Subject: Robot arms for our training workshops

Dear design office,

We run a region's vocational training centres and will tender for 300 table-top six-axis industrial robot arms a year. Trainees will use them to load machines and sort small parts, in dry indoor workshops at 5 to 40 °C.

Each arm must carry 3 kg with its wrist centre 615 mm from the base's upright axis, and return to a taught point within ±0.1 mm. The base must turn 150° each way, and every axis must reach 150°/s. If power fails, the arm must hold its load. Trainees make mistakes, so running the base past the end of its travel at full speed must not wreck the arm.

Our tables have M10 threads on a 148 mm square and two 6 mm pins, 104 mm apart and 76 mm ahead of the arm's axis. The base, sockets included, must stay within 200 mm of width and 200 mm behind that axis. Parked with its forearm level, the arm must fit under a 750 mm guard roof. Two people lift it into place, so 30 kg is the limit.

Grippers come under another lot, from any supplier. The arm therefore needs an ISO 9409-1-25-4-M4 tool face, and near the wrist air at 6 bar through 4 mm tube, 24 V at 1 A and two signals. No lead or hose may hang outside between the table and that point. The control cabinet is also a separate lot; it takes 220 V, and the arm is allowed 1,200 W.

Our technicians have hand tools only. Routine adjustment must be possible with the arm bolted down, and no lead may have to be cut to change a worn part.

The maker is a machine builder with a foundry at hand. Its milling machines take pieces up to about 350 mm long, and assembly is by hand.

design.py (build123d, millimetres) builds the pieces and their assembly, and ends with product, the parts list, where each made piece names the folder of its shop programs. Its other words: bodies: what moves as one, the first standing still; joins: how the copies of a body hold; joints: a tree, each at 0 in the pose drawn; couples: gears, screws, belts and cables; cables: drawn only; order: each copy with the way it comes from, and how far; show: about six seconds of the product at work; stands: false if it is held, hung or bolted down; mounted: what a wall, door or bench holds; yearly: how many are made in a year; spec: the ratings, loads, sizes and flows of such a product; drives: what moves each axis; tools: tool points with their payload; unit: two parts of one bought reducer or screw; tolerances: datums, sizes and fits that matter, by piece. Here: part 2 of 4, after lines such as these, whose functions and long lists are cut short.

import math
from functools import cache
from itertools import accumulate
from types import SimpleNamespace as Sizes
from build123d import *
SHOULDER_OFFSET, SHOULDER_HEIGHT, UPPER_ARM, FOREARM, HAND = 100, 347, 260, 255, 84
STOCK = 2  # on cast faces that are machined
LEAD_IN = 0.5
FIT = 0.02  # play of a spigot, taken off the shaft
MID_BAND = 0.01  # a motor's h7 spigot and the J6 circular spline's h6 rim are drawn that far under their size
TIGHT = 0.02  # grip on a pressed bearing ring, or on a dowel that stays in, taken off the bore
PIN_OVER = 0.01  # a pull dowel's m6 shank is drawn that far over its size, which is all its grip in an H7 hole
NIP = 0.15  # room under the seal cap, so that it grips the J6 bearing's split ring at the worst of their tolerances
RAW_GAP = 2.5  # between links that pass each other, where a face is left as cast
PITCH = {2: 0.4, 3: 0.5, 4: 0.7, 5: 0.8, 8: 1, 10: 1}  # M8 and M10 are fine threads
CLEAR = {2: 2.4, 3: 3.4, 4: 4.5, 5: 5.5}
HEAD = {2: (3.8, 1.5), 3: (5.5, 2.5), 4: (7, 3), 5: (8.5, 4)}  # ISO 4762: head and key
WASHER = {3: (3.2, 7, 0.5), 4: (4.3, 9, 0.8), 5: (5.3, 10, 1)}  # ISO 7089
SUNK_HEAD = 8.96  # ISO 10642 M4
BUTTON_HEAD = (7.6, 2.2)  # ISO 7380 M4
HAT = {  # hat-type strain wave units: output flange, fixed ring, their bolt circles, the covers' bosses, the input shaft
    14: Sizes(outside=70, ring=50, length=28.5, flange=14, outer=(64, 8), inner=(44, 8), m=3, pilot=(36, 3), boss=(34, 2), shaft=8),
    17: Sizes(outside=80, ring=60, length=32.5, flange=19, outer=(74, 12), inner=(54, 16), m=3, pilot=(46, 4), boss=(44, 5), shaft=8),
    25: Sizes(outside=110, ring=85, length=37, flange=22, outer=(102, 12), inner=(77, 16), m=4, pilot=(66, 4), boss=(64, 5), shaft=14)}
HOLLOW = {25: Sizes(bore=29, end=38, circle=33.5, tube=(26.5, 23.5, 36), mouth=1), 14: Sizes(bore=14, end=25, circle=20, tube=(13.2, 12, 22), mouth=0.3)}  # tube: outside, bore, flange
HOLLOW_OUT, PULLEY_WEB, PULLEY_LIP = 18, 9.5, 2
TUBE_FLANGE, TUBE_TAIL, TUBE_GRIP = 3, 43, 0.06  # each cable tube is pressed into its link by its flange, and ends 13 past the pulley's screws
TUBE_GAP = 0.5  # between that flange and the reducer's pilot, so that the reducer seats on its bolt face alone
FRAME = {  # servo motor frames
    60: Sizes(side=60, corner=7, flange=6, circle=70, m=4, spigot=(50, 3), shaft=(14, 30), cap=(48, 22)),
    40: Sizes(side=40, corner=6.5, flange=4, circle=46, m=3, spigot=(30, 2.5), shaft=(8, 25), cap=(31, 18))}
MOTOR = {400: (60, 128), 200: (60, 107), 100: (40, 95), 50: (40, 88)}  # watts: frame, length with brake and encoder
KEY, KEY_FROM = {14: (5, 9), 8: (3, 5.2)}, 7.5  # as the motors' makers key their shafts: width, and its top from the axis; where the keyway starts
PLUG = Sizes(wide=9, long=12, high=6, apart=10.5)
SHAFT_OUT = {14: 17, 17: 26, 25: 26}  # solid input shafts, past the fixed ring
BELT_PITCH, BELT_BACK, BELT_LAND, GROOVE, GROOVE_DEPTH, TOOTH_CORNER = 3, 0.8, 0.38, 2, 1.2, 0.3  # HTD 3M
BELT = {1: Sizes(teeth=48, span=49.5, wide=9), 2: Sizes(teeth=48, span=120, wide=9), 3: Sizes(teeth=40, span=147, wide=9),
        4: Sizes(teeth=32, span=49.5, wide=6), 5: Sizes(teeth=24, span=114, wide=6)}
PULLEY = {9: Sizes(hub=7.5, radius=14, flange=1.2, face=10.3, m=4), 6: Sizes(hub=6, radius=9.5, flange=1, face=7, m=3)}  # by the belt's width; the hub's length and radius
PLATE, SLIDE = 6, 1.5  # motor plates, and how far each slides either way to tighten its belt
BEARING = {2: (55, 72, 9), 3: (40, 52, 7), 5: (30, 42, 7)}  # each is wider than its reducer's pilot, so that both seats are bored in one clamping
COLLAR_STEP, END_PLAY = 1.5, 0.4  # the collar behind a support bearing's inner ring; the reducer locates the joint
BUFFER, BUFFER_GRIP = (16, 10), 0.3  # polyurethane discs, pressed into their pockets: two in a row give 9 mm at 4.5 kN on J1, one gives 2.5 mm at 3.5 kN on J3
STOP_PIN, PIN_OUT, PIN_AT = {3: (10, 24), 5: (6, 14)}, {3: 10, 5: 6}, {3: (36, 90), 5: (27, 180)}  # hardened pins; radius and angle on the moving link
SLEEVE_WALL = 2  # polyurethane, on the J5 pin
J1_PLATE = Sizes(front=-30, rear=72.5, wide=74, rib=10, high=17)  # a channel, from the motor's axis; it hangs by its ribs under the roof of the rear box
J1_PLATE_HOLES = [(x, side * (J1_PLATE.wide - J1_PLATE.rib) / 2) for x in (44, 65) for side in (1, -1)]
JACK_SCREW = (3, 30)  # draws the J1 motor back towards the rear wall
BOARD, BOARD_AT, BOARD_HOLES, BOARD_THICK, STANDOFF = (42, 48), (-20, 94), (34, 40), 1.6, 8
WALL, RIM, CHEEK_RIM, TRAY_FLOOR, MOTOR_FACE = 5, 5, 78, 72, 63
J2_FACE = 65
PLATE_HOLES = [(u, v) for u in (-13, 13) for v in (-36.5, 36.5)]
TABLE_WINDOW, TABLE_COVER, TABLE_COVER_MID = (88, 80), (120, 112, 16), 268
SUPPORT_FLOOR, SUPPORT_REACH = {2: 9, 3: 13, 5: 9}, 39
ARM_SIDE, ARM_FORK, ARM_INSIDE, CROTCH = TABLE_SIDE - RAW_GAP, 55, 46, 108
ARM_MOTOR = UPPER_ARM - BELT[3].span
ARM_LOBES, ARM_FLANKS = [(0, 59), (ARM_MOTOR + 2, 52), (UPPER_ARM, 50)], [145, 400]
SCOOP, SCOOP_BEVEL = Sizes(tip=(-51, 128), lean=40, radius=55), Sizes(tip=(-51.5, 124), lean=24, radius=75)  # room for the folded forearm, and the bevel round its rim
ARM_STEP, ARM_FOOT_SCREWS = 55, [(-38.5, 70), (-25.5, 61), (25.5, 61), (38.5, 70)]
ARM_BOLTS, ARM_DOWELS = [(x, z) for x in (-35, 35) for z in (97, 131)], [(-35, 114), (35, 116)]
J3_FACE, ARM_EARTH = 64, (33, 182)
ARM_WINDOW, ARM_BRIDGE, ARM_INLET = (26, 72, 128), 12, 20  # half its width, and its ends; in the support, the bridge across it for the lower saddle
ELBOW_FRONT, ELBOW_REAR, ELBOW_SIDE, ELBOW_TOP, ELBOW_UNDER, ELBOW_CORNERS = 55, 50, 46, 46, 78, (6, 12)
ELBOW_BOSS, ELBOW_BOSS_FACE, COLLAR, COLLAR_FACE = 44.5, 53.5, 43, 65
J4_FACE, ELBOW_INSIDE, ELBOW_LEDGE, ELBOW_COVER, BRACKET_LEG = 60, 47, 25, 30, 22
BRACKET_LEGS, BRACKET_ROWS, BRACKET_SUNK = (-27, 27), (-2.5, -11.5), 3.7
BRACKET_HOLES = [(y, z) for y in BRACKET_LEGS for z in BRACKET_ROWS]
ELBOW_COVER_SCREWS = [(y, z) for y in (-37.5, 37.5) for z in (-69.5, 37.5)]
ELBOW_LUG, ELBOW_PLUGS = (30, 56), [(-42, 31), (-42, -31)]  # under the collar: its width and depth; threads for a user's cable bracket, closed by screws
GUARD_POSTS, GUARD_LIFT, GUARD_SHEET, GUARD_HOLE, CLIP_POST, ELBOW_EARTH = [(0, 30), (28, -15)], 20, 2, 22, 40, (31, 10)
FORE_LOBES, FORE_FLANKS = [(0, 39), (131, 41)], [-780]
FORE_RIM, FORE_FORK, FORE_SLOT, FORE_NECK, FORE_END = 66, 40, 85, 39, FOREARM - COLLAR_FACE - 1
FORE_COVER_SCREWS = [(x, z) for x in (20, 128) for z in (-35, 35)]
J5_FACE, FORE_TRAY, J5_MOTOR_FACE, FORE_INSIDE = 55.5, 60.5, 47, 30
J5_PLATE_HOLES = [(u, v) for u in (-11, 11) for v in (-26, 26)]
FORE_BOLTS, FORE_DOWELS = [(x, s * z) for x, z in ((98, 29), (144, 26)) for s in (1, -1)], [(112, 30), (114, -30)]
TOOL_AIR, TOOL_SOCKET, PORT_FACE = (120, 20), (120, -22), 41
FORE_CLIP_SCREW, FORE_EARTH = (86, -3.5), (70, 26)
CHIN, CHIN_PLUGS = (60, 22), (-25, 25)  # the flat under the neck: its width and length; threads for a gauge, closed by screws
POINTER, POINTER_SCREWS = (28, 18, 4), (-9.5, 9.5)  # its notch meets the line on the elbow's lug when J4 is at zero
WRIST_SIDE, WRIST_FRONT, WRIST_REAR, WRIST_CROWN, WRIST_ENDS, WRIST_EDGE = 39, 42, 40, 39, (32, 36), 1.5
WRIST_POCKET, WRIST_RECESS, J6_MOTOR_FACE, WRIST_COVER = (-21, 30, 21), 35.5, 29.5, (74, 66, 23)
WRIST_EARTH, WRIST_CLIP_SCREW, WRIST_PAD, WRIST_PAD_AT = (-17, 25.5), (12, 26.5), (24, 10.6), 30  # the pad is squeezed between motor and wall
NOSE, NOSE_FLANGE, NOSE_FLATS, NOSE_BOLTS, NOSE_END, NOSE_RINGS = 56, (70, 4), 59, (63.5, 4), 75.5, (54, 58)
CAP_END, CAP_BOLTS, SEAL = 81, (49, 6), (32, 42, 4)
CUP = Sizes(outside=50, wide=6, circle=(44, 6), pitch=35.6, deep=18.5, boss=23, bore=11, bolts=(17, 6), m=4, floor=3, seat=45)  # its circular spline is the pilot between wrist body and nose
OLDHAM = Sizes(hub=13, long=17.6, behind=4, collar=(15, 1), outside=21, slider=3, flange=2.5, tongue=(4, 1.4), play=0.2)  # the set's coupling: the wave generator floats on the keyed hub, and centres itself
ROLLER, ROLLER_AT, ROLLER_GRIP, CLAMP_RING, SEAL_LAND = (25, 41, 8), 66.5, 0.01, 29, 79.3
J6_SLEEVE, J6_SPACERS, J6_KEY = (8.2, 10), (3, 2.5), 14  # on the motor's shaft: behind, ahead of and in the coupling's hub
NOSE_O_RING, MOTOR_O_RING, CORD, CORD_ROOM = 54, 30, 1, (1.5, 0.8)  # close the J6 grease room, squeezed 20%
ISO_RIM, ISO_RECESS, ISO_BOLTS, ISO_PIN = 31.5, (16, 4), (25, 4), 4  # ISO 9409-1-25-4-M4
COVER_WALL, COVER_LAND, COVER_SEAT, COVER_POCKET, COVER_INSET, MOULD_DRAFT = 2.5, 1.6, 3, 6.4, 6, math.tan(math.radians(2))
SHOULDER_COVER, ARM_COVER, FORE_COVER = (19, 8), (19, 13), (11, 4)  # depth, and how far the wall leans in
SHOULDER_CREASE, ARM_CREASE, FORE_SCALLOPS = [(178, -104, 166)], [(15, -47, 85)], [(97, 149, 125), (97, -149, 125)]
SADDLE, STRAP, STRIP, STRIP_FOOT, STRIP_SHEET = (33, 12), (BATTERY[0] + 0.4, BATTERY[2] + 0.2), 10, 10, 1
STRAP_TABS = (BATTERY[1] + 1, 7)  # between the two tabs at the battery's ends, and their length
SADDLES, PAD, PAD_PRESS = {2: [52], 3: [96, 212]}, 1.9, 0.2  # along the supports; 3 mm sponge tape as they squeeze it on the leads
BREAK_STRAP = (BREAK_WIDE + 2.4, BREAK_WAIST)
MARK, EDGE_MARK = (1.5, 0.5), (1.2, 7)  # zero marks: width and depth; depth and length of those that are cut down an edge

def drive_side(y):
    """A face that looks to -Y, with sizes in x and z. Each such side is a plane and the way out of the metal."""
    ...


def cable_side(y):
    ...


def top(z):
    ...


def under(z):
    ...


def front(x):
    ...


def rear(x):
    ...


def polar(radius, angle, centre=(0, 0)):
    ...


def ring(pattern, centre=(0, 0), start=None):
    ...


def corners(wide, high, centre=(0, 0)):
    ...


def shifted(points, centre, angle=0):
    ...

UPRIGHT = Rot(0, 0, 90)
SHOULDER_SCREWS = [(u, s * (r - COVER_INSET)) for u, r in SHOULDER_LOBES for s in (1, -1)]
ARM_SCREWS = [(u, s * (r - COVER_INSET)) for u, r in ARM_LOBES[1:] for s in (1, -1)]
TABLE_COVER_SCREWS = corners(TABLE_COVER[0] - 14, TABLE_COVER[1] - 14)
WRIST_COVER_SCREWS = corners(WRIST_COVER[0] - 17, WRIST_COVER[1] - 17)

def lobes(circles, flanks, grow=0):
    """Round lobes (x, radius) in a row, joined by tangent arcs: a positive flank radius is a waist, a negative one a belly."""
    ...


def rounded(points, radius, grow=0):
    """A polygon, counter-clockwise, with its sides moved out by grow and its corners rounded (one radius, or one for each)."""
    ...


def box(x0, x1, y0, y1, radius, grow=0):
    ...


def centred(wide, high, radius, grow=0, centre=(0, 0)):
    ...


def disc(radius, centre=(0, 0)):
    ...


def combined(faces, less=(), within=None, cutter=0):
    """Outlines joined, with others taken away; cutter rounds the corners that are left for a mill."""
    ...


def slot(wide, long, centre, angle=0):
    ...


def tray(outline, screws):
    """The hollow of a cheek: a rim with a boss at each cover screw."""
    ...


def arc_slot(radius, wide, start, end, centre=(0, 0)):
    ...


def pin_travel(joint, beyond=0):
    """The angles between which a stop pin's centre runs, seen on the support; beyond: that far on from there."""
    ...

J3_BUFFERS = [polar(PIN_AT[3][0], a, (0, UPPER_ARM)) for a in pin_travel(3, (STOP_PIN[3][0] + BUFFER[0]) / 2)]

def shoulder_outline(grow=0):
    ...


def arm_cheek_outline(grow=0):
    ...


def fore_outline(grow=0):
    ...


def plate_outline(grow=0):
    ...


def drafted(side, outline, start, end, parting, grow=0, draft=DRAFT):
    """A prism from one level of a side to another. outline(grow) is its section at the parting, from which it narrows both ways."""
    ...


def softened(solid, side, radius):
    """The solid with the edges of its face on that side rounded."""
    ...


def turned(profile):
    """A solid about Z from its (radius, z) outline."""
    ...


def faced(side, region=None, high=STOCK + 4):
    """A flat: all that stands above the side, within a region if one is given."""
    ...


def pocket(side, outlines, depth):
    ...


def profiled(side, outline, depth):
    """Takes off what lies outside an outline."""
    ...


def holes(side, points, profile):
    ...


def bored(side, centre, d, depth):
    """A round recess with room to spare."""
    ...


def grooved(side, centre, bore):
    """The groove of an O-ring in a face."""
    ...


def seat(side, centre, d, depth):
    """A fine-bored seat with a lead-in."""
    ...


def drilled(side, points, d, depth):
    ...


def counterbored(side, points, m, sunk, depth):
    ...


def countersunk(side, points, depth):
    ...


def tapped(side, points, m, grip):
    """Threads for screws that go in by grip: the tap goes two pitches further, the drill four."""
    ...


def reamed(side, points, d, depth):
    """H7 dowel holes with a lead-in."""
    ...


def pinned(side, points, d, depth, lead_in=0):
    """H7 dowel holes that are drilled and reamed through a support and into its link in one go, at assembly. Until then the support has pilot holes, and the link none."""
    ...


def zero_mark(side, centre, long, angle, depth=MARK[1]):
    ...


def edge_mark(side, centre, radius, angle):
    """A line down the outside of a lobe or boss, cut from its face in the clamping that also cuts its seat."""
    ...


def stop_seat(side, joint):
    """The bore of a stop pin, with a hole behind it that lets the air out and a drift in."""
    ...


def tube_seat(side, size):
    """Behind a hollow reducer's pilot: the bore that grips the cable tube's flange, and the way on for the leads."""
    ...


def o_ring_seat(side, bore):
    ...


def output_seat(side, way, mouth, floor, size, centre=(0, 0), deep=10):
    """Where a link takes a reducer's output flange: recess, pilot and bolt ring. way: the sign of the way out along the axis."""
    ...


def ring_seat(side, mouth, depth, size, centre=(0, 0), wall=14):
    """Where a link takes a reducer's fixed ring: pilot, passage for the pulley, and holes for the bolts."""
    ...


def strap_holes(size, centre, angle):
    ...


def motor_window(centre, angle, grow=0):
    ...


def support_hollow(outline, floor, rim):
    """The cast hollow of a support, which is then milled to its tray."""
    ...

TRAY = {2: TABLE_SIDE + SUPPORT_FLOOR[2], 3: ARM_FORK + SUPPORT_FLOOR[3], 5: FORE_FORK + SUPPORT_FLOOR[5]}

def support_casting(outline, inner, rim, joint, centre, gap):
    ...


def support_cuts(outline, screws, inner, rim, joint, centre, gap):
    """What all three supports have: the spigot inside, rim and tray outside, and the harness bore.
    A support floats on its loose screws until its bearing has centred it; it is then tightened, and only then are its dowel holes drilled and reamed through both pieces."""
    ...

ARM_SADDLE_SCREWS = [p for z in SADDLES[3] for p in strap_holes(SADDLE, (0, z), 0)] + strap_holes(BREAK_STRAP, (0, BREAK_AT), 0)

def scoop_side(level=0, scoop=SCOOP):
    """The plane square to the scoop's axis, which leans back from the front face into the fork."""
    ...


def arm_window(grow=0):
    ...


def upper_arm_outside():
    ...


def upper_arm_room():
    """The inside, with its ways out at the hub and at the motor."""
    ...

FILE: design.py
def make_upper_arm():
    elbow, motor, floor = (0, UPPER_ARM), (0, ARM_MOTOR), HAT[25].length - J2_FACE
    screws = shifted(ARM_SCREWS, (0, 0), 90)
    with BuildPart() as arm:
        add(upper_arm_outside())
        add(upper_arm_room(), mode=Mode.SUBTRACT)
        faced(cable_side(ARM_SIDE))  # harness side
        faced(cable_side(ARM_FORK), box(-75, 75, ARM_STEP, 180, 11))
        seat(cable_side(ARM_SIDE), (0, 0), BEARING[2][1] - TIGHT, BEARING[2][2])
        bored(cable_side(ARM_SIDE), (0, 0), BEARING[2][1] - 4, ARM_SIDE - ARM_INSIDE + 1)
        pocket(cable_side(ARM_FORK), [arm_window()], 10)
        tapped(cable_side(ARM_FORK), ARM_BOLTS, 5, ARM_FORK - ARM_INSIDE + 0.5)
        tapped(cable_side(ARM_FORK), ARM_FOOT_SCREWS, 4, ARM_FORK - ARM_INSIDE + 0.5)
        pinned(cable_side(ARM_FORK), ARM_DOWELS, 5, 6)
        bored(cable_side(-ARM_FORK), elbow, HAT[17].outside + 3, 1.5)  # room for the heads on the J3 flange
        seat(cable_side(-ARM_FORK - 1.5), elbow, HAT[17].ring, J3_FACE - ARM_FORK - 1.5)
        edge_mark(cable_side(-ARM_FORK), elbow, ARM_LOBES[2][1] + 0.5, 90)
        faced(drive_side(-CHEEK_RIM))  # belt side
        pocket(drive_side(-CHEEK_RIM), [tray(arm_cheek_outline(-RIM), screws)], CHEEK_RIM - TRAY_FLOOR)
        pocket(drive_side(-CHEEK_RIM), [Pos(*motor) * UPRIGHT * plate_outline(SLIDE), box(-34, 34, 120, 216, 16)], CHEEK_RIM - MOTOR_FACE)
        pocket(drive_side(-MOTOR_FACE), [motor_window(motor, 90)], 10)
        bored(drive_side(-TRAY_FLOOR), elbow, HAT[17].boss[0] + 2, 9)
        drilled(drive_side(-TRAY_FLOOR), ring(HAT[17].inner, elbow), CLEAR[3], 9)
        tapped(drive_side(-MOTOR_FACE), shifted(PLATE_HOLES, motor, 90), 4, 9.5)
        tapped(drive_side(-CHEEK_RIM), screws, 3, 5)
        output_seat(drive_side, -1, -ARM_SIDE, floor, 25, deep=15)
        edge_mark(drive_side(-ARM_SIDE), (0, 0), ARM_LOBES[0][1] + 1, 180)
        for scoop in (SCOOP, SCOOP_BEVEL):
            pocket(scoop_side(6, scoop), [combined([disc(scoop.radius, (scoop.radius, 0))], within=box(-5, 45, -46, 46, 1), cutter=11)], 52)
    return arm.part


def arm_support_foot(grow=0):
    return box(-45, 45, ARM_STEP + 0.3, ARM_MOTOR, 5, grow)


@cache
def arm_support_casting():
    with BuildPart() as blank:
        add(drafted(cable_side, arm_cheek_outline, ARM_FORK - STOCK, CHEEK_RIM + STOCK, ARM_SIDE, -0.3))
        add(drafted(cable_side, arm_support_foot, ARM_FORK - STOCK, ARM_SIDE, ARM_SIDE))
        add(drafted(cable_side, lambda g: disc(BEARING[3][0] / 2 + g, (0, UPPER_ARM)), ELBOW_BOSS_FACE - BEARING[3][2] - STOCK, ARM_FORK, ARM_FORK, COLLAR_STEP + STOCK, 0.05))
        add(support_hollow(arm_cheek_outline, TRAY[3], CHEEK_RIM), mode=Mode.SUBTRACT)
    return blank.part


def make_upper_arm_support():
    floor, through, elbow = cable_side(TRAY[3]), SUPPORT_FLOOR[3] + 1, (0, UPPER_ARM)
    (half, low, high), bridge = ARM_WINDOW, SADDLES[3][0]
    with BuildPart() as support:
        add(arm_support_casting())
        support_cuts(arm_cheek_outline, shifted(ARM_SCREWS, (0, 0), 90), ARM_FORK, CHEEK_RIM, 3, elbow, ARM_FORK - ELBOW_BOSS_FACE)
        pocket(drive_side(ARM_FORK), [arc_slot(PIN_AT[3][0], STOP_PIN[3][0] + 1, *pin_travel(3, BUFFER[0] / 2), elbow)], PIN_OUT[3] - 0.5)
        for at in J3_BUFFERS:
            bored(drive_side(ARM_FORK), at, BUFFER[0] - BUFFER_GRIP, BUFFER[1])
        pinned(floor, ARM_DOWELS, 5, through, 0.3)
        pocket(floor, [box(-ARM_INLET, ARM_INLET, low, bridge - ARM_BRIDGE / 2, 8), box(-half, half, bridge + ARM_BRIDGE / 2, high, 8)], through)
        drilled(floor, ARM_BOLTS, CLEAR[5], through)
        tapped(floor, ARM_SADDLE_SCREWS, 3, 5)
        tapped(floor, [ARM_EARTH], 4, 7)
        countersunk(cable_side(ARM_SIDE), ARM_FOOT_SCREWS, ARM_SIDE - ARM_FORK + 1)
    return support.part


# ================================================================ elbow
def elbow_outline(grow=0):
    high, low = ELBOW_CORNERS
    return box(-ELBOW_SIDE, ELBOW_SIDE, -ELBOW_UNDER, ELBOW_TOP, [low, low, high, high], grow)


@cache
def elbow_outside():
    with BuildPart() as body:
        extrude(cable_side(-60)[0] * disc(ELBOW_BOSS), amount=120, dir=(0, 1, 0))
        add(drafted(rear, lambda g: centred(2 * (ELBOW_BOSS_FACE + STOCK + 1), 120, 5, g), -50, 50, 0), mode=Mode.INTERSECT)
        add(softened(drafted(rear, elbow_outline, -ELBOW_FRONT, ELBOW_REAR + STOCK, 0, 0.5), front(-ELBOW_FRONT), 3))
        add(drafted(rear, disc, -COLLAR_FACE - STOCK, -50, 0, COLLAR + 1))
        add(drafted(rear, lambda g: box(-ELBOW_LUG[0] / 2, ELBOW_LUG[0] / 2, -ELBOW_LUG[1], -36, 3, g), -COLLAR_FACE - STOCK, -50, -50, 0, 0.05))
    return body.part


@cache
def elbow_room():
    """The inside, open to the rear."""
    section = lambda g: box(WALL - ELBOW_SIDE, ELBOW_SIDE - WALL, WALL - ELBOW_UNDER, ELBOW_TOP - 6, 20, g)
    with BuildPart() as room:
        add(softened(drafted(rear, section, STOCK - ELBOW_INSIDE, ELBOW_REAR + 30, 0, 0.5), front(STOCK - ELBOW_INSIDE), 2))
        extrude(cable_side(-ELBOW_LEDGE)[0] * box(-60, ELBOW_BOSS, -ELBOW_BOSS, 60, [1, ELBOW_BOSS - 1, 1, 1]), amount=30, dir=(0, -1, 0), mode=Mode.SUBTRACT)
        add(drafted(rear, disc, -COLLAR_FACE - 20, -40, 0, HAT[14].boss[0] / 2))
    return room.part


def make_elbow_housing():
    floor, motor = HAT[17].length - J3_FACE, (0, -BELT[4].span)
    wide = WASHER[3][1] + 0.7
    with BuildPart() as elbow:
        add(elbow_outside())
        add(elbow_room(), mode=Mode.SUBTRACT)
        faced(rear(ELBOW_REAR))
        pocket(rear(STOCK + 3 - ELBOW_INSIDE), [box(-24, 24, -65, 37, 10.5), box(-37, 37, -70.5, -44.5, 10.5), box(0, 38, -25, 27, 10.5)], STOCK + 3)
        tapped(rear(ELBOW_REAR), ELBOW_COVER_SCREWS, 3, 5)
        faced(front(-COLLAR_FACE))
        ring_seat(front, -COLLAR_FACE, COLLAR_FACE - J4_FACE, 14)
        tapped(front(-COLLAR_FACE), GUARD_POSTS, 5, COLLAR_FACE - ELBOW_INSIDE + 0.5)
        tapped(front(-COLLAR_FACE), [ELBOW_EARTH], 4, COLLAR_FACE - ELBOW_INSIDE + 0.5)
        zero_mark(front(-COLLAR_FACE), (0, 7 - ELBOW_LUG[1]), 12, 90)
        pocket(front(-ELBOW_FRONT), [slot(wide, wide + BRACKET_ROWS[0] - BRACKET_ROWS[1] + 2 * SLIDE, (y, motor[1] + sum(BRACKET_ROWS) / 2), 90) for y in BRACKET_LEGS], BRACKET_SUNK)
        pocket(front(BRACKET_SUNK - ELBOW_FRONT), [slot(CLEAR[3], CLEAR[3] + 2 * SLIDE, p, 90) for p in shifted(BRACKET_HOLES, motor)], 5.5)  # the J4 motor slides here to tighten its belt
        faced(drive_side(-ELBOW_BOSS_FACE))
        output_seat(drive_side, -1, -ELBOW_BOSS_FACE, floor, 17, deep=7.5)
        edge_mark(drive_side(-ELBOW_BOSS_FACE), (0, 0), ELBOW_BOSS, 90)
        for at in ELBOW_PLUGS:
            bored(drive_side(-ELBOW_SIDE - 1), at, BUTTON_HEAD[0] + 1, 2)
        tapped(drive_side(1 - ELBOW_SIDE), ELBOW_PLUGS, 4, 6)
        faced(cable_side(ELBOW_BOSS_FACE))
        seat(cable_side(ELBOW_BOSS_FACE), (0, 0), BEARING[3][1] - TIGHT, BEARING[3][2])
        bored(cable_side(ELBOW_BOSS_FACE), (0, 0), BEARING[3][1] - 4, 16)
        stop_seat(cable_side(ELBOW_BOSS_FACE), 3)
    return elbow.part


def guard_outline():
    return rounded([(-22, -26), (34, -26), (34, -8), (22, -4), (22, 22), (8, 36), (-8, 36), (-22, 22)], [4, 4, 3, 3, 8, 6, 6, 8])


def make_j4_belt_guard():
    with BuildPart() as guard:  # stands between the J4 pulley and the harness
        extrude(guard_outline(), amount=GUARD_SHEET, dir=(0, 0, 1))
        Hole(GUARD_HOLE / 2)
        with Locations(*GUARD_POSTS):
            Hole(CLEAR[5] / 2)
    return guard.part


# ================================================================ forearm
def fore_plan(grow=0):
    """The forearm from above: the drive cheek and the body, with stock on the sides and the end."""
    near, far, end, cheek = -FORE_RIM - STOCK, FORE_FORK + STOCK, FORE_END + STOCK, -WRIST_SIDE - RAW_GAP - 0.5
    return rounded([(-60, near), (end, near), (end, far), (FORE_SLOT - 9, far), (FORE_SLOT - 9, FORE_FORK - 2), (FORE_SLOT, FORE_FORK - 13), (FORE_SLOT, cheek), (-60, cheek)], [2, 2, 2, 1.5, 2, 20, 20, 2], grow)


def j5_window(grow=0):
    return centred(FRAME[40].side + 2 * SLIDE + 2, FRAME[40].side + 2, 6, grow, (BELT[5].span, 0))


def fore_window(grow=0):
    return box(94, 154, -21, 21, 11, grow)


@cache
def forearm_outside():
    with BuildPart() as body:
        extrude(cable_side(-80)[0] * fore_outline(), amount=160, dir=(0, 1, 0))
        extrude(rear(130)[0] * disc(FORE_NECK), amount=80, dir=(1, 0, 0))
        add(drafted(top, lambda g: box(FORE_END - CHIN[1], FORE_END + 10, -CHIN[0] / 2, CHIN[0] / 2, 4, g), -FORE_NECK - STOCK, 0, 0, 0.8))
        add(drafted(top, fore_plan, -50, 50, 0, 0.5), mode=Mode.INTERSECT)
    return body.part


@cache
def forearm_room():
    """The inside, with its ways out through both sides."""
    floor = FOREARM - J4_FACE - HAT[14].length
    with BuildPart() as room:
        extrude(cable_side(-50)[0] * fore_outline(-6), amount=100, dir=(0, 1, 0))
        add(drafted(top, lambda g: box(FORE_SLOT + WALL, floor - 9.5, -FORE_FORK, FORE_INSIDE, 5, g), -50, 50, 0), mode=Mode.INTERSECT)
        for outline, start, end in ((j5_window, -FORE_RIM - 25, -30), (fore_window, 20, FORE_FORK + 25)):
            with BuildPart(mode=Mode.PRIVATE) as way:
                extrude(cable_side(start - 5)[0] * outline(-STOCK), amount=end - start + 10, dir=(0, 1, 0))
                add(drafted(top, lambda g: box(60, 180, start, end, 3, g), -30, 30, 0), mode=Mode.INTERSECT)
            add(way.part)
    return room.part


CHIN_MID = FORE_END - POINTER[1] / 2


def make_forearm():
    floor, motor, unit = FOREARM - J4_FACE - HAT[14].length, (BELT[5].span, 0), HAT[14]
    heads = J5_FACE - unit.length + unit.flange + unit.m + 1
    with BuildPart() as arm:
        add(forearm_outside())
        add(forearm_room(), mode=Mode.SUBTRACT)
        faced(cable_side(FORE_FORK))  # seat of the forearm support
        pocket(cable_side(FORE_FORK), [fore_window()], FORE_FORK - FORE_INSIDE + 1)
        tapped(cable_side(FORE_FORK), FORE_BOLTS, 4, 7)
        pinned(cable_side(FORE_FORK), FORE_DOWELS, 4, 6)
        bored(cable_side(1 - FORE_FORK), (0, 0), unit.outside + 1, heads - FORE_FORK + 1)  # room for the J5 flange and its screws
        seat(cable_side(-heads), (0, 0), unit.ring, J5_FACE - heads)
        faced(drive_side(-FORE_RIM))  # belt side
        pocket(drive_side(-FORE_RIM), [tray(fore_outline(-4), FORE_COVER_SCREWS)], FORE_RIM - FORE_TRAY)
        pocket(drive_side(-FORE_RIM), [box(42, 150, -30.5, 30.5, 11)], FORE_RIM - J5_MOTOR_FACE)
        pocket(drive_side(-J5_MOTOR_FACE), [j5_window()], 8.5)
        bored(drive_side(-FORE_TRAY), (0, 0), unit.boss[0] + 2, 6)
        drilled(drive_side(-FORE_TRAY), ring(unit.inner), CLEAR[3], 6)
        tapped(drive_side(-J5_MOTOR_FACE), shifted(J5_PLATE_HOLES, motor), 3, 7)
        tapped(drive_side(-FORE_RIM), FORE_COVER_SCREWS, 3, 5)
        faced(rear(FORE_END))  # on the J4 reducer
        output_seat(rear, 1, FORE_END, floor, 14, deep=unit.pilot[1] + TUBE_GAP)
        tube_seat(rear(floor), 14)
        faced(under(-FORE_NECK), box(FORE_END - CHIN[1] - 2, FORE_END + 14, -CHIN[0] / 2 - 14, CHIN[0] / 2 + 14, 11))
        tapped(under(-FORE_NECK), [(CHIN_MID, y) for y in POINTER_SCREWS], 3, 6.5)
        tapped(under(-FORE_NECK), [(CHIN_MID, y) for y in CHIN_PLUGS], 4, 6)
        for port, m in ((TOOL_AIR, 10), (TOOL_SOCKET, 8)):
            bored(top(PORT_FACE + 3), port, 16, 3)
            tapped(top(PORT_FACE), [port], m, 6)
    return arm.part


def make_j4_pointer():
    wide, long, thick = POINTER
    with BuildPart() as pointer:
        extrude(combined([centred(long, wide, 2)], [slot(MARK[0], 6, (long / 2, 0))]), amount=thick, dir=(0, 0, 1))
        with Locations(*[(0, y) for y in POINTER_SCREWS]):
            Hole(CLEAR[3] / 2)
    return pointer.part


@cache
def fore_support_casting():
    return support_casting(fore_outline, FORE_FORK, FORE_RIM, 5, (0, 0), FORE_FORK - WRIST_SIDE)


def make_forearm_support():
    floor, through = cable_side(TRAY[5]), SUPPORT_FLOOR[5] + 1
    with BuildPart() as support:
        add(fore_support_casting())
        support_cuts(fore_outline, FORE_COVER_SCREWS, FORE_FORK, FORE_RIM, 5, (0, 0), FORE_FORK - WRIST_SIDE)
        pocket(drive_side(FORE_FORK), [arc_slot(PIN_AT[5][0], STOP_PIN[5][0] + 2 * SLEEVE_WALL + 1, *pin_travel(5))], PIN_OUT[5])
        edge_mark(drive_side(FORE_FORK), (0, 0), FORE_LOBES[0][1], 180)
        pocket(floor, [fore_window()], through)
        drilled(floor, FORE_BOLTS, CLEAR[4], through)
        pinned(floor, FORE_DOWELS, 4, through, 0.3)
        tapped(floor, [FORE_CLIP_SCREW], 5, through)
        tapped(floor, [FORE_EARTH], 4, through)
    return support.part


# ================================================================ wrist
def wrist_outline():
    with BuildSketch() as outline:
        with BuildLine():
            for s in (1, -1):
                ThreePointArc((-WRIST_FRONT, s * WRIST_ENDS[0]), (0, s * WRIST_CROWN), (WRIST_REAR, s * WRIST_ENDS[1]))
            for x, z in zip((-WRIST_FRONT, WRIST_REAR), WRIST_ENDS):
                Line((x, z), (x, -z))
        make_face()
        fillet(outline.vertices(), 2)
    return outline.face()


def make_wrist_body():
    near, far, high = WRIST_POCKET
    with BuildPart() as wrist:
        extrude(cable_side(-WRIST_SIDE)[0] * wrist_outline(), amount=2 * WRIST_SIDE, dir=(0, 1, 0))
        fillet([e for f in wrist.faces().filter_by(Axis.Y) for e in f.edges()], WRIST_EDGE)
        output_seat(drive_side, -1, -WRIST_SIDE, HAT[14].length - J5_FACE, 14, deep=J5_FACE - HAT[14].length + near + 1)
        seat(cable_side(WRIST_SIDE), (0, 0), BEARING[5][1] - TIGHT, BEARING[5][2])
        bored(cable_side(WRIST_SIDE), (0, 0), BEARING[5][1] - 4, WRIST_SIDE - near)
        stop_seat(cable_side(WRIST_SIDE), 5)
        zero_mark(cable_side(WRIST_SIDE), (-37.5, 0), 8, 0)
        edge_mark(cable_side(WRIST_SIDE), (0, 0), WRIST_FRONT, 180)
        pocket(rear(WRIST_REAR), [box(near, far, -high, high, 6.5)], WRIST_REAR + J6_MOTOR_FACE)
        o_ring_seat(rear(-J6_MOTOR_FACE), MOTOR_O_RING)
        tapped(rear(WRIST_REAR), WRIST_COVER_SCREWS, 3, 5)
        tapped(rear(WRIST_REAR), [WRIST_EARTH], 4, 7)
        tapped(rear(WRIST_REAR), [WRIST_CLIP_SCREW], 3, 5)
        grooved(front(-WRIST_FRONT), (0, 0), NOSE_O_RING)
        seat(front(-WRIST_FRONT), (0, 0), CUP.outside, WRIST_FRONT - WRIST_RECESS)  # bored with the motor's seat, in one clamping
        seat(front(-WRIST_RECESS), (0, 0), FRAME[40].spigot[0], WRIST_RECESS - J6_MOTOR_FACE + 0.5)
        tapped(front(-WRIST_RECESS), ring((FRAME[40].circle, 4)), 3, WRIST_RECESS - J6_MOTOR_FACE + 0.5)  # sealed by the screws' thread lock
        tapped(front(-WRIST_FRONT), ring(NOSE_BOLTS), 3, 6)
    return wrist.part


NOSE_PROFILE = [(CUP.outside / 2 + 0.3, WRIST_FRONT), (NOSE_FLANGE[0] / 2, WRIST_FRONT), (NOSE_FLANGE[0] / 2, WRIST_FRONT + NOSE_FLANGE[1] - LEAD_IN),
                (NOSE_FLANGE[0] / 2 - LEAD_IN, WRIST_FRONT + NOSE_FLANGE[1]), (NOSE / 2, WRIST_FRONT + NOSE_FLANGE[1]), (NOSE / 2, NOSE_END - 0.3), (NOSE / 2 - 0.3, NOSE_END),
                (ROLLER[1] / 2 + LEAD_IN, NOSE_END), (ROLLER[1] / 2, NOSE_END - LEAD_IN), (ROLLER[1] / 2, ROLLER_AT), (CUP.pitch / 2 + 1, ROLLER_AT), (CUP.pitch / 2 + 1, CUP.seat),
                (CUP.outside / 2, CUP.seat), (CUP.outside / 2, WRIST_FRONT + 0.3)]
NOSE_RING = (1.1, 0.5)  # width and depth of the rings round the nose


def make_wrist_nose():
    with BuildPart() as nose:
        add(turned(NOSE_PROFILE))
        for z in NOSE_RINGS:
            add(turned([(NOSE / 2 - NOSE_RING[1], z), (NOSE / 2 + 1, z), (NOSE / 2 + 1, z + NOSE_RING[0]), (NOSE / 2 - NOSE_RING[1], z + NOSE_RING[0])]), mode=Mode.SUBTRACT)
        tapped(top(NOSE_END), ring(CAP_BOLTS), 2, 5)
        tapped(under(CUP.seat), ring(CUP.circle), 3, 6)
        profiled(under(WRIST_FRONT), centred(NOSE_FLATS, NOSE_FLATS, 2), NOSE_FLANGE[1] + 0.5)
        drilled(under(WRIST_FRONT), ring(NOSE_BOLTS), CLEAR[3], NOSE_FLANGE[1] + 1)
    return nose.part


ROLLER_END = ROLLER_AT + ROLLER[2]
CAP_PROFILE = [(18, ROLLER_END), ((ROLLER[1] - FIT) / 2 - 0.3, ROLLER_END), ((ROLLER[1] - FIT) / 2, ROLLER_END + 0.3), ((ROLLER[1] - FIT) / 2, NOSE_END + NIP), (NOSE / 2, NOSE_END + NIP),
               (NOSE / 2, CAP_END - LEAD_IN), (NOSE / 2 - LEAD_IN, CAP_END), (SEAL[1] / 2 + 0.3, CAP_END), (SEAL[1] / 2, CAP_END - 0.3), (SEAL[1] / 2, CAP_END - SEAL[2]), (18, CAP_END - SEAL[2])]
CAP_SUNK = 2.2


def make_seal_cap():
    with BuildPart() as cap:  # clamps the bearing's split outer ring, and goes on with flange sealant
        add(turned(CAP_PROFILE))
        counterbored(top(CAP_END), ring(CAP_BOLTS), 2, CAP_SUNK, CAP_END - NOSE_END + 1)
        zero_mark(top(CAP_END), ((SEAL[1] + NOSE) / 4, 0), 5, 0)
    return cap.part


CUP_END = CUP.seat + CUP.deep
JOURNAL = (ROLLER[0] + ROLLER_GRIP) / 2
FLANGE_PROFILE = [(0, CUP_END - 2.5), ((CUP.bore - FIT) / 2 - 0.3, CUP_END - 2.5), ((CUP.bore - FIT) / 2, CUP_END - 2.2), ((CUP.bore - FIT) / 2, ROLLER_AT), (JOURNAL - LEAD_IN, ROLLER_AT),
                  (JOURNAL, ROLLER_AT + LEAD_IN), (JOURNAL, ROLLER_END), (SEAL[0] / 2, ROLLER_END), (SEAL[0] / 2, SEAL_LAND), (ISO_RIM / 2, SEAL_LAND + 0.7), (ISO_RIM / 2, HAND - 0.3), (ISO_RIM / 2 - 0.3, HAND), (0, HAND)]


def make_tool_flange():
    with BuildPart() as flange:
        add(turned(FLANGE_PROFILE))
        seat(top(HAND), (0, 0), *ISO_RECESS)
        tapped(top(HAND), ring(ISO_BOLTS), 4, 5)
        reamed(top(HAND), [(0, ISO_BOLTS[0] / 2)], ISO_PIN, 5)
        zero_mark(top(HAND), (ISO_BOLTS[0] / 2, 0), 5, 0)
        tapped(under(ROLLER_AT), ring(CUP.bolts), CUP.m, 6)
    return flange.part


CLAMP_PROFILE = [(CUP.bore / 2 + 0.1, CUP_END), (CLAMP_RING / 2, CUP_END), (CLAMP_RING / 2, ROLLER_AT), (CUP.bore / 2 + 0.1, ROLLER_AT)]


def make_clamp_ring():
    with BuildPart() as washer:  # lies flat between flexspline and tool flange, and keeps the pressed inner ring of the J6 bearing
        add(turned(CLAMP_PROFILE))
        drilled(top(ROLLER_AT), ring(CUP.bolts), CLEAR[CUP.m], ROLLER_AT - CUP_END + 1)
    return washer.part


# ================================================================ motor plates, pulleys and tubes
def j1_plate_outline():
    return box(J1_PLATE.front, J1_PLATE.rear, -J1_PLATE.wide / 2, J1_PLATE.wide / 2, 4)


def j5_plate_outline():
    return centred(44, 60, 5)


def motor_plate(outline, frame, screws):
    """The motor's face lies on z = 0; the belt runs along X."""
    size = FRAME[frame]
    with BuildPart() as plate:
        extrude(outline, amount=PLATE, dir=(0, 0, 1))
        seat(under(0), (0, 0), size.spigot[0], PLATE + 0.5)
        tapped(under(0), ring((size.circle, 4)), size.m, PLATE + 0.5)
        pocket(under(0), [slot(CLEAR[size.m], CLEAR[size.m] + 2 * SLIDE, p) for p in screws], PLATE + 0.5)
    return plate.part


def make_j1_motor_plate():
    size, high, half = FRAME[60], J1_PLATE.high, J1_PLATE.wide / 2 - J1_PLATE.rib
    with BuildPart() as channel:
        extrude(j1_plate_outline(), amount=high, dir=(0, 0, 1))
        pocket(top(high), [box(J1_PLATE.front - 12, J1_PLATE.rear + 12, -half, half, 11)], high - PLATE)
        tapped(top(high), J1_PLATE_HOLES, 4, 10.5)
        seat(under(0), (0, 0), size.spigot[0], PLATE + 0.5)
        tapped(under(0), ring((size.circle, 4)), size.m, PLATE + 0.5)
        tapped(rear(J1_PLATE.rear), [(0, PLATE / 2)], JACK_SCREW[0], 9 + SLIDE)
    return channel.part


def make_arm_motor_plate():
    return motor_plate(plate_outline(), 60, PLATE_HOLES)


def make_j5_motor_plate():
    return motor_plate(j5_plate_outline(), 40, J5_PLATE_HOLES)

def bracket_outline():
    return rounded([(-19, -20), (19, -20), (32, -13.5), (32, 2), (20, 2), (20, 20), (-20, 20), (-20, 2), (-32, 2), (-32, -13.5)], [6, 6, 3, 3, 6, 3, 3, 6, 3, 3])


def make_j4_motor_bracket():
    high = PLATE + BRACKET_LEG
    with BuildPart() as bracket:
        extrude(bracket_outline(), amount=high, dir=(0, 0, 1))
        pocket(top(high), [centred(44, 70, 7)], BRACKET_LEG)
        seat(top(PLATE), (0, 0), FRAME[40].spigot[0], PLATE + 0.5)
        tapped(top(PLATE), ring((FRAME[40].circle, 4)), 3, PLATE + 0.5)
        tapped(top(high), BRACKET_HOLES, 3, 7)
    return bracket.part


def pitch_radius(teeth):
    return teeth * BELT_PITCH / (2 * math.pi)


def grooves(teeth, span=0):
    """span: how far along the belt the pulley lies from its mate, which sets where its grooves meet the teeth."""
    return ring((2 * (pitch_radius(teeth) - BELT_LAND - GROOVE_DEPTH) + GROOVE, teeth), start=(0.5 + span / BELT_PITCH % 1) * 360 / teeth)


def toothed(side, teeth, depth):
    """The belt's grooves, with the corners of each tooth rounded."""
    tip = pitch_radius(teeth) - BELT_LAND
    with BuildSketch() as wheel:
        Circle(tip)
        with Locations(*grooves(teeth)):
            Circle(GROOVE / 2, mode=Mode.SUBTRACT)
        fillet([v for v in wheel.vertices() if abs(math.hypot(v.X, v.Y) - tip) < 1e-4 and abs(v.Y) > 1e-4], TOOTH_CORNER)
    profiled(side, wheel.face(), depth)


def hollow_pulley_profile(size, teeth):
    tip, hole, end = pitch_radius(teeth) - BELT_LAND, HOLLOW[size].bore / 2, HOLLOW[size].end / 2
    return [(hole, -PULLEY_WEB), (tip + 1, -PULLEY_WEB), (tip + 1, PULLEY_LIP), (end + 0.3, PULLEY_LIP), (end, PULLEY_LIP - 0.3), (end, 0), (hole, 0)]


def hollow_pulley(size, teeth):
    with BuildPart() as pulley:
        add(turned(hollow_pulley_profile(size, teeth)))
        toothed(top(PULLEY_LIP), teeth, PULLEY_LIP + PULLEY_WEB + 0.2)
        drilled(top(PULLEY_LIP), ring((HOLLOW[size].circle, 6)), 3.2, PULLEY_LIP + PULLEY_WEB + 0.5)
    return pulley.part


def make_j1_pulley():
    return hollow_pulley(25, BELT[1].teeth)


def make_j4_pulley():
    return hollow_pulley(14, BELT[4].teeth)


def tube_profile(size):
    outside, bore, flange = (v / 2 for v in HOLLOW[size].tube)
    end, mouth = HAT[size].length + HAT[size].pilot[1] + TUBE_GAP, HOLLOW[size].mouth
    return [(bore, mouth - TUBE_TAIL), (bore + mouth, -TUBE_TAIL), (outside, -TUBE_TAIL), (outside, end), (flange, end), (flange, end + TUBE_FLANGE), (bore + 1.5, end + TUBE_FLANGE), (bore, end + TUBE_FLANGE - 1.5)]


def cable_tube(size):
    """Lines a reducer's spinning bore, and turns with the link into which it is pressed."""
    with BuildPart() as tube:
        add(turned(tube_profile(size)))
    return tube.part


def make_j1_cable_tube():
    return cable_tube(25)


def make_j4_cable_tube():
    return cable_tube(14)


def saddle(size):
    wide, high, t = size[0] / 2, size[1], STRIP_SHEET
    end = wide + t + STRIP_FOOT
    half = [(end, 0), (wide, 0), (wide, high)], [(wide + t, high + t), (wide + t, t), (end, t)]
    with BuildPart() as strip:
        with BuildSketch(Plane.XZ) as section:
            Polygon(*half[0], *[(-x, z) for x, z in half[0][::-1]], *[(-x, z) for x, z in half[1][::-1]], *half[1], align=None)
            for x, z, r in ((wide, 0, 2 * t), (wide + t, t, t), (wide, high, t), (wide + t, high + t, 2 * t)):
                fillet([v for v in section.vertices() if abs(abs(v.X) - x) + abs(v.Y - z) < 1e-6], r)
        extrude(amount=STRIP / 2, both=True)
        with Locations(*strap_holes(size, (0, 0), 0)):
            Hole(CLEAR[3] / 2)
    return strip.part


def make_harness_saddle():
    return saddle(SADDLE)


def make_connector_strap():
    return saddle(BREAK_STRAP)


def make_battery_strap():
    wide, high, t = STRAP_TABS[0] / 2, STRAP[1], STRIP_SHEET
    half = [(wide, high), (wide, high - STRAP_TABS[1]), (wide + t, high - STRAP_TABS[1]), (wide + t, high + t)]
    with BuildPart() as strap:
        add(saddle(STRAP))
        with BuildSketch(Plane.YZ) as section:
            Polygon(*half, *[(-y, z) for y, z in half[::-1]], align=None)
            for y, z, r in ((wide, high, t), (wide + t, high + t, 2 * t)):
                fillet([v for v in section.vertices() if abs(abs(v.X) - y) + abs(v.Y - z) < 1e-6], r)
        extrude(amount=STRIP / 2, both=True)
    return strap.part


def make_battery_board():
    with BuildPart() as board:
        extrude(centred(*BOARD, 2), amount=BOARD_THICK, dir=(0, 0, 1))
        with Locations(*corners(*BOARD_HOLES)):
            Hole(1.6)
    return board.part


# ================================================================ covers: the rim lies on z = 0
def arm_cover_outline(grow=0):
    return lobes([(u - ARM_MOTOR, r) for u, r in ARM_LOBES[1:]], ARM_FLANKS[1:], grow)


NOTCHED = ("turntable", "elbow")
ARM_COVER_SCREWS = [(u - ARM_MOTOR, v) for u, v in ARM_SCREWS]
COVERS = {  # outline, (depth, lean), screws, round steps in the face, their depth
    "left shoulder": (shoulder_outline, SHOULDER_COVER, SHOULDER_SCREWS, SHOULDER_CREASE, 0.7),
    "right shoulder": (shoulder_outline, SHOULDER_COVER, SHOULDER_SCREWS, [], 0),
    "left upper arm": (arm_cover_outline, ARM_COVER, ARM_COVER_SCREWS, ARM_CREASE, 0.5),
    "right upper arm": (arm_cover_outline, ARM_COVER, ARM_COVER_SCREWS, [], 0),
    "forearm": (fore_outline, FORE_COVER, FORE_COVER_SCREWS, FORE_SCALLOPS, 1),
    "turntable": (lambda g: centred(*TABLE_COVER[:2], 9, g), (TABLE_COVER[2], 2), TABLE_COVER_SCREWS, [], 0),
    "elbow": (lambda g: box(1 - ELBOW_SIDE, ELBOW_SIDE - 1, 1 - ELBOW_UNDER, ELBOW_TOP - 1, 12, g), (ELBOW_COVER, 6), ELBOW_COVER_SCREWS, [], 0),
    "wrist": (lambda g: centred(*WRIST_COVER[:2], 9, g), (WRIST_COVER[2], 2), WRIST_COVER_SCREWS, [], 0)}


def dome(outline, depth, lean, wall=0):
    """Rises from an upright land at the rim, and leans in from there. wall: how far it lies inside the cover's skin."""
    slope = lean / (depth - COVER_LAND)
    inset = wall * math.hypot(1, slope)
    rows = [(0, inset), (COVER_LAND, inset + MOULD_DRAFT * COVER_LAND), (depth - wall, inset + lean - slope * wall)]
    return softened(Solid.make_loft([(Pos(0, 0, z) * outline(-g)).outer_wire() for z, g in rows], ruled=True), top(depth - wall), 1.2 if wall else 3)


def step_in(x, y, r, level, step):
    return Pos(x, y) * turned([(0, level - step), (r - step, level - step), (r + step, level + step), (0, level + step)])


def notches(screws, r, low, high):
    """Screw pockets that run out to a cover's corners."""
    ways = [math.degrees(math.atan2(math.copysign(1, y), math.copysign(1, x))) for x, y in screws]
    return [drafted(top, lambda g: slot(2 * (r + g), 2 * (r + g) + 20, polar(10, way, p), way), low, high, low, 0, -MOULD_DRAFT) for p, way in zip(screws, ways)]


@cache
def cover_skin(name):
    """A cover as a solid lump, with its steps and screw pockets."""
    outline, (depth, lean), screws, steps, step = COVERS[name]
    with BuildPart() as skin:
        add(dome(outline, depth, lean))
        for x, y, r in steps:
            add(step_in(x, y, r, depth, step), mode=Mode.SUBTRACT)
        r, hole = COVER_POCKET / 2, CLEAR[3] / 2
        holes(top(0), screws, [(hole, 0), (hole + MOULD_DRAFT * COVER_SEAT, COVER_SEAT), (r, COVER_SEAT), (r + MOULD_DRAFT * depth, depth + COVER_SEAT), (0, depth + COVER_SEAT)])
        if name in NOTCHED:
            add(notches(screws, r + 0.2, COVER_SEAT, depth + 1), mode=Mode.SUBTRACT)
    return skin.part


@cache
def cover_room(name):
    outline, (depth, lean), screws, steps, step = COVERS[name]
    r = COVER_POCKET / 2 + 1.8
    with BuildPart() as room:
        add(dome(outline, depth, lean, COVER_WALL))
        for x, y, radius in steps:
            add(step_in(x, y, radius + 1, depth - COVER_WALL, step), mode=Mode.SUBTRACT)
        if name in NOTCHED:
            add(notches(screws, r + 0.2, 0, depth), mode=Mode.SUBTRACT)
        else:
            holes(top(0), screws, [(r, 0), (r + MOULD_DRAFT * depth, depth), (0, depth)])
    return room.part


def cover(name):
    with BuildPart() as shell:
        add(cover_skin(name))
        add(cover_room(name), mode=Mode.SUBTRACT)
    return shell.part


def make_left_shoulder_cover():
    return cover("left shoulder")


def make_right_shoulder_cover():
    return cover("right shoulder")


def make_left_upper_arm_cover():
    return cover("left upper arm")


def make_right_upper_arm_cover():
    return cover("right upper arm")


def make_forearm_cover():
    return cover("forearm")


def make_turntable_cover():
    return cover("turntable")


def make_elbow_cover():
    return cover("elbow")


def make_wrist_cover():
    return cover("wrist")


# ================================================================ bought parts
def hex_socket(z, key, depth):
    with BuildSketch(Plane.XY.offset(z)) as socket:
        RegularPolygon(key / 2, 6, major_radius=False)
    extrude(socket.sketch, amount=-depth, mode=Mode.SUBTRACT)


def shank(m, length):
    return [(0, -length), (m / 2 - 0.6 * PITCH[m], -length), (m / 2, 0.6 * PITCH[m] - length)]


@cache
def make_screw(standard, m, length):
    r, key = HEAD[m][0] / 2, HEAD[m][1]
    head, crown, key = {"ISO4762": ([(m / 2, 0), (r, 0), (r, 0.9 * m), (r - 0.1 * m, m)], m, key),
                        "ISO7380": ([(m / 2, 0), (BUTTON_HEAD[0] / 2, 0), (BUTTON_HEAD[0] / 2, 0.4), (3.2, 1.3), (1.7, BUTTON_HEAD[1])], BUTTON_HEAD[1], 2.5),
                        "ISO10642": ([(m / 2, (m - SUNK_HEAD) / 2), (SUNK_HEAD / 2, 0)], 0, 2.5),
                        "ISO4026": ([(m / 2, 0)], 0, m / 2)}[standard]
    with BuildPart() as screw:
        add(turned([*shank(m, length), *head, (0, crown)]))
        hex_socket(crown, key, 0.45 * m)
    return screw.part


@cache
def make_ring(bore, outside, high):
    """Washers and spacers."""
    with BuildPart() as sleeve:
        Cylinder(outside / 2, high, align=(Align.CENTER, Align.CENTER, Align.MIN))
        Hole(bore / 2)
    return sleeve.part


@cache
def make_dowel(d, length):
    with BuildPart() as pin:
        Cylinder(d / 2, length, align=(Align.CENTER, Align.CENTER, Align.MIN))
        chamfer(pin.edges().filter_by(GeomType.CIRCLE), 0.1 * d)
    return pin.part


@cache
def make_pull_dowel(d, length):
    """Its tapped end lets it be drawn, so that a support can come off and go back on in the same place."""
    with BuildPart() as pin:
        add(make_dowel(d + PIN_OVER, length))
        drilled(top(length), [(0, 0)], d - 2, 6)
    return pin.part


def key_on(d, start, end):
    wide, high = KEY[d]
    extrude(Plane.XY.offset(start) * box(0, high, -wide / 2, wide / 2, 0.2), amount=end - start, dir=(0, 0, 1))


def plug_places(watts):
    """Power and encoder sockets of a motor: on the end of the 60 frame, on the side of the 40 frame's cap."""
    frame, length = MOTOR[watts]
    at = lambda y: (0, y, -length - PLUG.high / 2) if frame == 60 else (frame / 2 - PLUG.high, y, 3 + PLUG.long / 2 - length)
    return [at(s * PLUG.apart / 2) for s in (1, -1)]


@cache
def make_motor(watts):
    """An AC servo motor with brake and encoder; its face lies on z = 0 and its shaft points up."""
    frame, length = MOTOR[watts]
    size, bolts, spigot_r = FRAME[frame], ring((FRAME[frame].circle, 4)), (FRAME[frame].spigot[0] - MID_BAND) / 2
    with BuildPart() as motor:
        extrude(centred(size.side, size.side, size.corner), amount=length - size.cap[1], dir=(0, 0, -1))
        relief = [slot(HEAD[size.m][0] + 2, 20, polar(size.circle / 2 + 9 - HEAD[size.m][0] / 2, a), a) for a in (45, 135, 225, 315)]
        pocket(top(-size.flange), relief, length)
        add(turned([(0, -length), (size.cap[0] / 2 - 1, -length), (size.cap[0] / 2, 1 - length), (size.cap[0] / 2, -10), (0, -10)]))
        add(turned([(0, 0), (spigot_r, 0), (spigot_r, size.spigot[1] - 0.3), (size.spigot[0] / 2 - 0.3, size.spigot[1]), (0, size.spigot[1])]))
        with Locations(*plug_places(watts)):
            Box(*((PLUG.long, PLUG.wide, PLUG.high) if frame == 60 else (2 * PLUG.high, PLUG.wide, PLUG.long)))
        drilled(top(0), bolts, CLEAR[size.m], size.flange)
        bored(top(size.spigot[1]), (0, 0), size.shaft[0] + 2.4, 16)
        bored(top(size.spigot[1]), (0, 0), size.shaft[0] + 12, 1)  # down to the shaft seal
        bored(top(-12), (0, 0), size.side / 2 + 1, length / 3)
    return motor.part


@cache
def make_motor_shaft(watts, keyed=True):
    """With its key, or its bare keyway, and the tapped hole in its end."""
    frame, length = MOTOR[watts]
    size = FRAME[frame]
    r, end, step = size.shaft[0] / 2, size.shaft[1], size.spigot[1]
    with BuildPart() as shaft:
        add(turned([(0, -11.7 - length / 3), (size.side / 4, -11.7 - length / 3), (size.side / 4, -12.3), (r + 1, -12.3), (r + 1, step), (r - 0.005, step), (r - 0.005, end - 0.5), (r - 0.5, end), (0, end)]))
        wide, high = KEY[size.shaft[0]]
        if keyed:
            key_on(size.shaft[0], KEY_FROM, end - 2)
        else:
            pocket(top(KEY_FROM + J6_KEY), [box(high - wide, high, -wide / 2, wide / 2, 0.1)], J6_KEY)
        drilled(top(end), [(0, 0)], wide, 7)
    return shaft.part


def make_j6_key():
    wide, high = KEY[FRAME[40].shaft[0]]
    with BuildPart() as key:
        extrude(top(KEY_FROM)[0] * box(high - wide, high, -wide / 2, wide / 2, 0.2), amount=J6_KEY, dir=(0, 0, 1))
    return key.part


def reducer_bore(size, hollow):
    return HOLLOW[size].end / 2 + 0.3 if hollow else HAT[size].shaft / 2 + 0.3


@cache
def make_reducer_ring(size, hollow=False):
    """The circular spline with its input cover; it seats on z = 0."""
    unit = HAT[size]
    r, end, cavity = unit.ring / 2 - 0.01, unit.length - 3.3, unit.inner[0] / 2 - 3.5
    with BuildPart() as spline:
        add(turned([(reducer_bore(size, hollow), -unit.boss[1]), (unit.boss[0] / 2, -unit.boss[1]), (unit.boss[0] / 2, 0), (r - 0.4, 0), (r, 0.4), (r, end), (cavity, end), (cavity, 3), (reducer_bore(size, hollow), 3)]))
        drilled(under(0), ring(unit.inner), unit.m, 11)
    return spline.part


@cache
def make_reducer_output(size, hollow=False):
    """The flexspline's flange with the crossed roller bearing's outer ring."""
    unit = HAT[size]
    low, r, pilot, inside = unit.length - unit.flange, unit.outside / 2, unit.pilot[0] / 2 - 0.01, unit.ring / 2 + 0.3
    bore, end, cup = HOLLOW[size].tube[0] / 2 + 0.03 if hollow else 0, unit.length + unit.pilot[1], unit.inner[0] / 2 - 3.8
    with BuildPart() as flange:
        add(turned([(inside, low), (r, low), (r, unit.length - 0.4), (r - 0.4, unit.length), (pilot, unit.length), (pilot, end - 0.4), (pilot - 0.4, end), (bore, end),
                    (bore, unit.length - 3), (inside, unit.length - 3)]))
        add(turned([(cup - 1, 3.5), (cup, 3.5), (cup, unit.length - 2), (cup - 1, unit.length - 2)]))
        drilled(under(low), ring(unit.outer), CLEAR[unit.m], unit.flange)
    return flange.part


@cache
def make_reducer_input(size, hollow=False):
    """The wave generator on its shaft."""
    unit = HAT[size]
    r, plug, end = reducer_bore(size, hollow) - 0.305, unit.inner[0] / 2 - 5.1, unit.length - 3.3
    bore, out = (HOLLOW[size].bore / 2, HOLLOW_OUT) if hollow else (0, SHAFT_OUT[size])
    with BuildPart() as shaft:
        add(turned([(bore, -out), (r - 0.3, -out), (r, 0.3 - out), (r, 3.3), (plug, 3.3), (plug, 11), (r, 11), (r, end), (bore, end)]))
        if hollow:
            drilled(under(-out), ring((HOLLOW[size].circle, 6)), 3, 8)
        else:
            key_on(unit.shaft, 1 - out, -unit.boss[1] - 0.5)
    return shaft.part


@cache
def make_pulley(joint, bore, flanged):
    """The motor's pulley guides the belt. The reducer's has no flanges, so that a slack belt slides off it."""
    belt = BELT[joint]
    size, tip = PULLEY[belt.wide], pitch_radius(belt.teeth) - BELT_LAND
    end, flange = size.hub + 2 * size.flange + size.face, size.flange if flanged else 0
    rim = [(tip + 2, size.hub), (tip + 2, size.hub + flange), (tip, size.hub + flange), (tip, end - flange), (tip + 2, end - flange), (tip + 2, end)] if flanged else [(tip, size.hub), (tip, end)]
    with BuildPart() as pulley:
        add(turned([(bore / 2, 0), (size.radius, 0), (size.radius, size.hub), *rim, (bore / 2, end)]))
        pocket(top(end - flange), [disc(GROOVE / 2, p) for p in grooves(belt.teeth, belt.span * flanged)], end - size.hub - 2 * flange)
        pocket(top(end), [box(0, KEY[bore][1] + 0.1, -KEY[bore][0] / 2, KEY[bore][0] / 2, 0.1)], end)
        drilled(rear(size.radius), [(0, size.hub / 2)], size.m, size.radius - 1)
    return pulley.part


@cache
def make_belt(joint):
    """Round two equal pulleys at x = 0 and x = -span, centred on z = 0."""
    belt = BELT[joint]
    r, half = pitch_radius(belt.teeth), belt.span + belt.teeth * BELT_PITCH / 2

    def point(s, depth):
        turn, s = divmod(s, half)
        x, y = (s - belt.span, r - depth) if s < belt.span else polar(r - depth, 90 - math.degrees((s - belt.span) / r))
        return (-belt.span - x, -y, 0) if turn else (x, y, 0)

    tooth = [(-0.95, 0), (-0.5, 1), (0.5, 1), (0.95, 0)]
    inside = [point((k + 0.5) * BELT_PITCH + u, BELT_LAND + deep) for k in range(round(2 * half / BELT_PITCH)) for u, deep in tooth]
    back = slot(2 * (r + BELT_BACK), belt.span + 2 * (r + BELT_BACK), (-belt.span / 2, 0))
    with BuildPart() as loop:
        extrude(Plane.XY.offset(-belt.wide / 2) * Face(back.outer_wire(), [Wire.make_polygon(inside)]), amount=belt.wide, dir=(0, 0, 1))
    return loop.part


@cache
def make_bearing_ring(size, outer):
    bore, outside, wide = size[0] / 2, size[1] / 2, size[2]
    split, c, ball = bore + 0.32 * (outside - bore), 0.3, wide / 4
    track = lambda r: [(r, 0), (r, ball), (r + ball, 2 * ball), (r, 3 * ball), (r, wide)]
    with BuildPart() as race:
        add(turned([(outside - c, 0), (outside, c), (outside, wide - c), (outside - c, wide), *track(split + 0.1)[::-1]] if outer else
                   [(bore + c, 0), *track(split), (bore + c, wide), (bore, wide - c), (bore, c)]))
    return race.part


@cache
def make_roller_ring(outer):
    bore, outside, wide = ROLLER[0] / 2, ROLLER[1] / 2, ROLLER[2]
    mid, c, h = (bore + outside) / 2, wide / 2, 2
    with BuildPart() as race:
        add(turned([(mid + 0.25, 0), (outside - 0.4, 0), (outside, 0.4), (outside, wide - 0.4), (outside - 0.4, wide), (mid + 0.25, wide), (mid + 0.25, c + h), (mid + 0.25 + h, c), (mid + 0.25, c - h)] if outer else
                   [(bore + 0.4, 0), (mid - 0.25, 0), (mid - 0.25, c - h), (mid, c - h), (mid + h, c), (mid, c + h), (mid - 0.25, c + h), (mid - 0.25, wide), (bore + 0.4, wide), (bore, wide - 0.4), (bore, 0.4)]))
    return race.part


def make_circular_spline():
    r, back = (CUP.outside - MID_BAND) / 2, CUP.seat - CUP.wide
    with BuildPart() as spline:
        add(turned([(CUP.pitch / 2, back), (r - 0.3, back), (r, back + 0.3), (r, CUP.seat - 0.3), (r - 0.3, CUP.seat), (CUP.pitch / 2, CUP.seat)]))
        drilled(top(CUP.seat), ring(CUP.circle), CLEAR[3], CUP.wide)
    return spline.part


def make_flexspline():
    r, mouth, boss = CUP.pitch / 2 - 0.15, CUP.seat - CUP.wide, CUP.boss / 2
    with BuildPart() as cup:
        add(turned([(CUP.bore / 2, CUP_END), (boss, CUP_END), (boss, CUP_END - 0.3), (r - 1.5, CUP_END - 0.3), (r, CUP_END - 1.8), (r, mouth), (r - 0.6, mouth), (r - 0.6, CUP_END - 2), (r - 1.8, CUP_END - 0.8),
                    (boss, CUP_END - 0.8), (boss, CUP_END - CUP.floor), (CUP.bore / 2, CUP_END - CUP.floor)]))
        drilled(top(CUP_END), ring(CUP.bolts), CLEAR[CUP.m], CUP.floor)
    return cup.part


HUB_FROM, SLIDER_END = CUP.seat - CUP.wide - OLDHAM.behind, CUP.seat + OLDHAM.slider
HUB_END, FLOATING_BORE = HUB_FROM + OLDHAM.long, OLDHAM.hub + 2 * OLDHAM.play


def tongues(angle):
    """A pair of the Oldham coupling's tongues."""
    half = OLDHAM.tongue[0] / 2
    return [Rot(0, 0, angle + turn) * box(FLOATING_BORE / 2 + 0.3, OLDHAM.outside / 2 - 0.3, -half, half, 0.1) for turn in (0, 180)]


def make_wave_generator():
    r, back, bore = CUP.pitch / 2 - 0.9, CUP.seat - CUP.wide + 0.3, FLOATING_BORE / 2
    with BuildPart() as plug:
        add(turned([(bore, back), (r - 3.3, back), (r - 3.3, back + 2.7), (r - 1.3, back + 2.7), (r - 1.3, back), (r, back), (r, CUP.seat), (bore, CUP.seat)]))
        extrude([top(CUP.seat)[0] * t for t in tongues(0)], amount=OLDHAM.tongue[1], dir=(0, 0, 1))
    return plug.part


def make_coupling_slider():
    with BuildPart() as slider:
        add(Pos(0, 0, CUP.seat) * make_ring(FLOATING_BORE + 2 * OLDHAM.play, OLDHAM.outside, OLDHAM.slider))
        for side, angle in ((under(CUP.seat), 0), (top(SLIDER_END), 90)):
            pocket(side, [Rot(0, 0, angle) * centred(OLDHAM.outside + 2, OLDHAM.tongue[0] + MID_BAND, 0.1)], OLDHAM.tongue[1] + 0.1)
    return slider.part
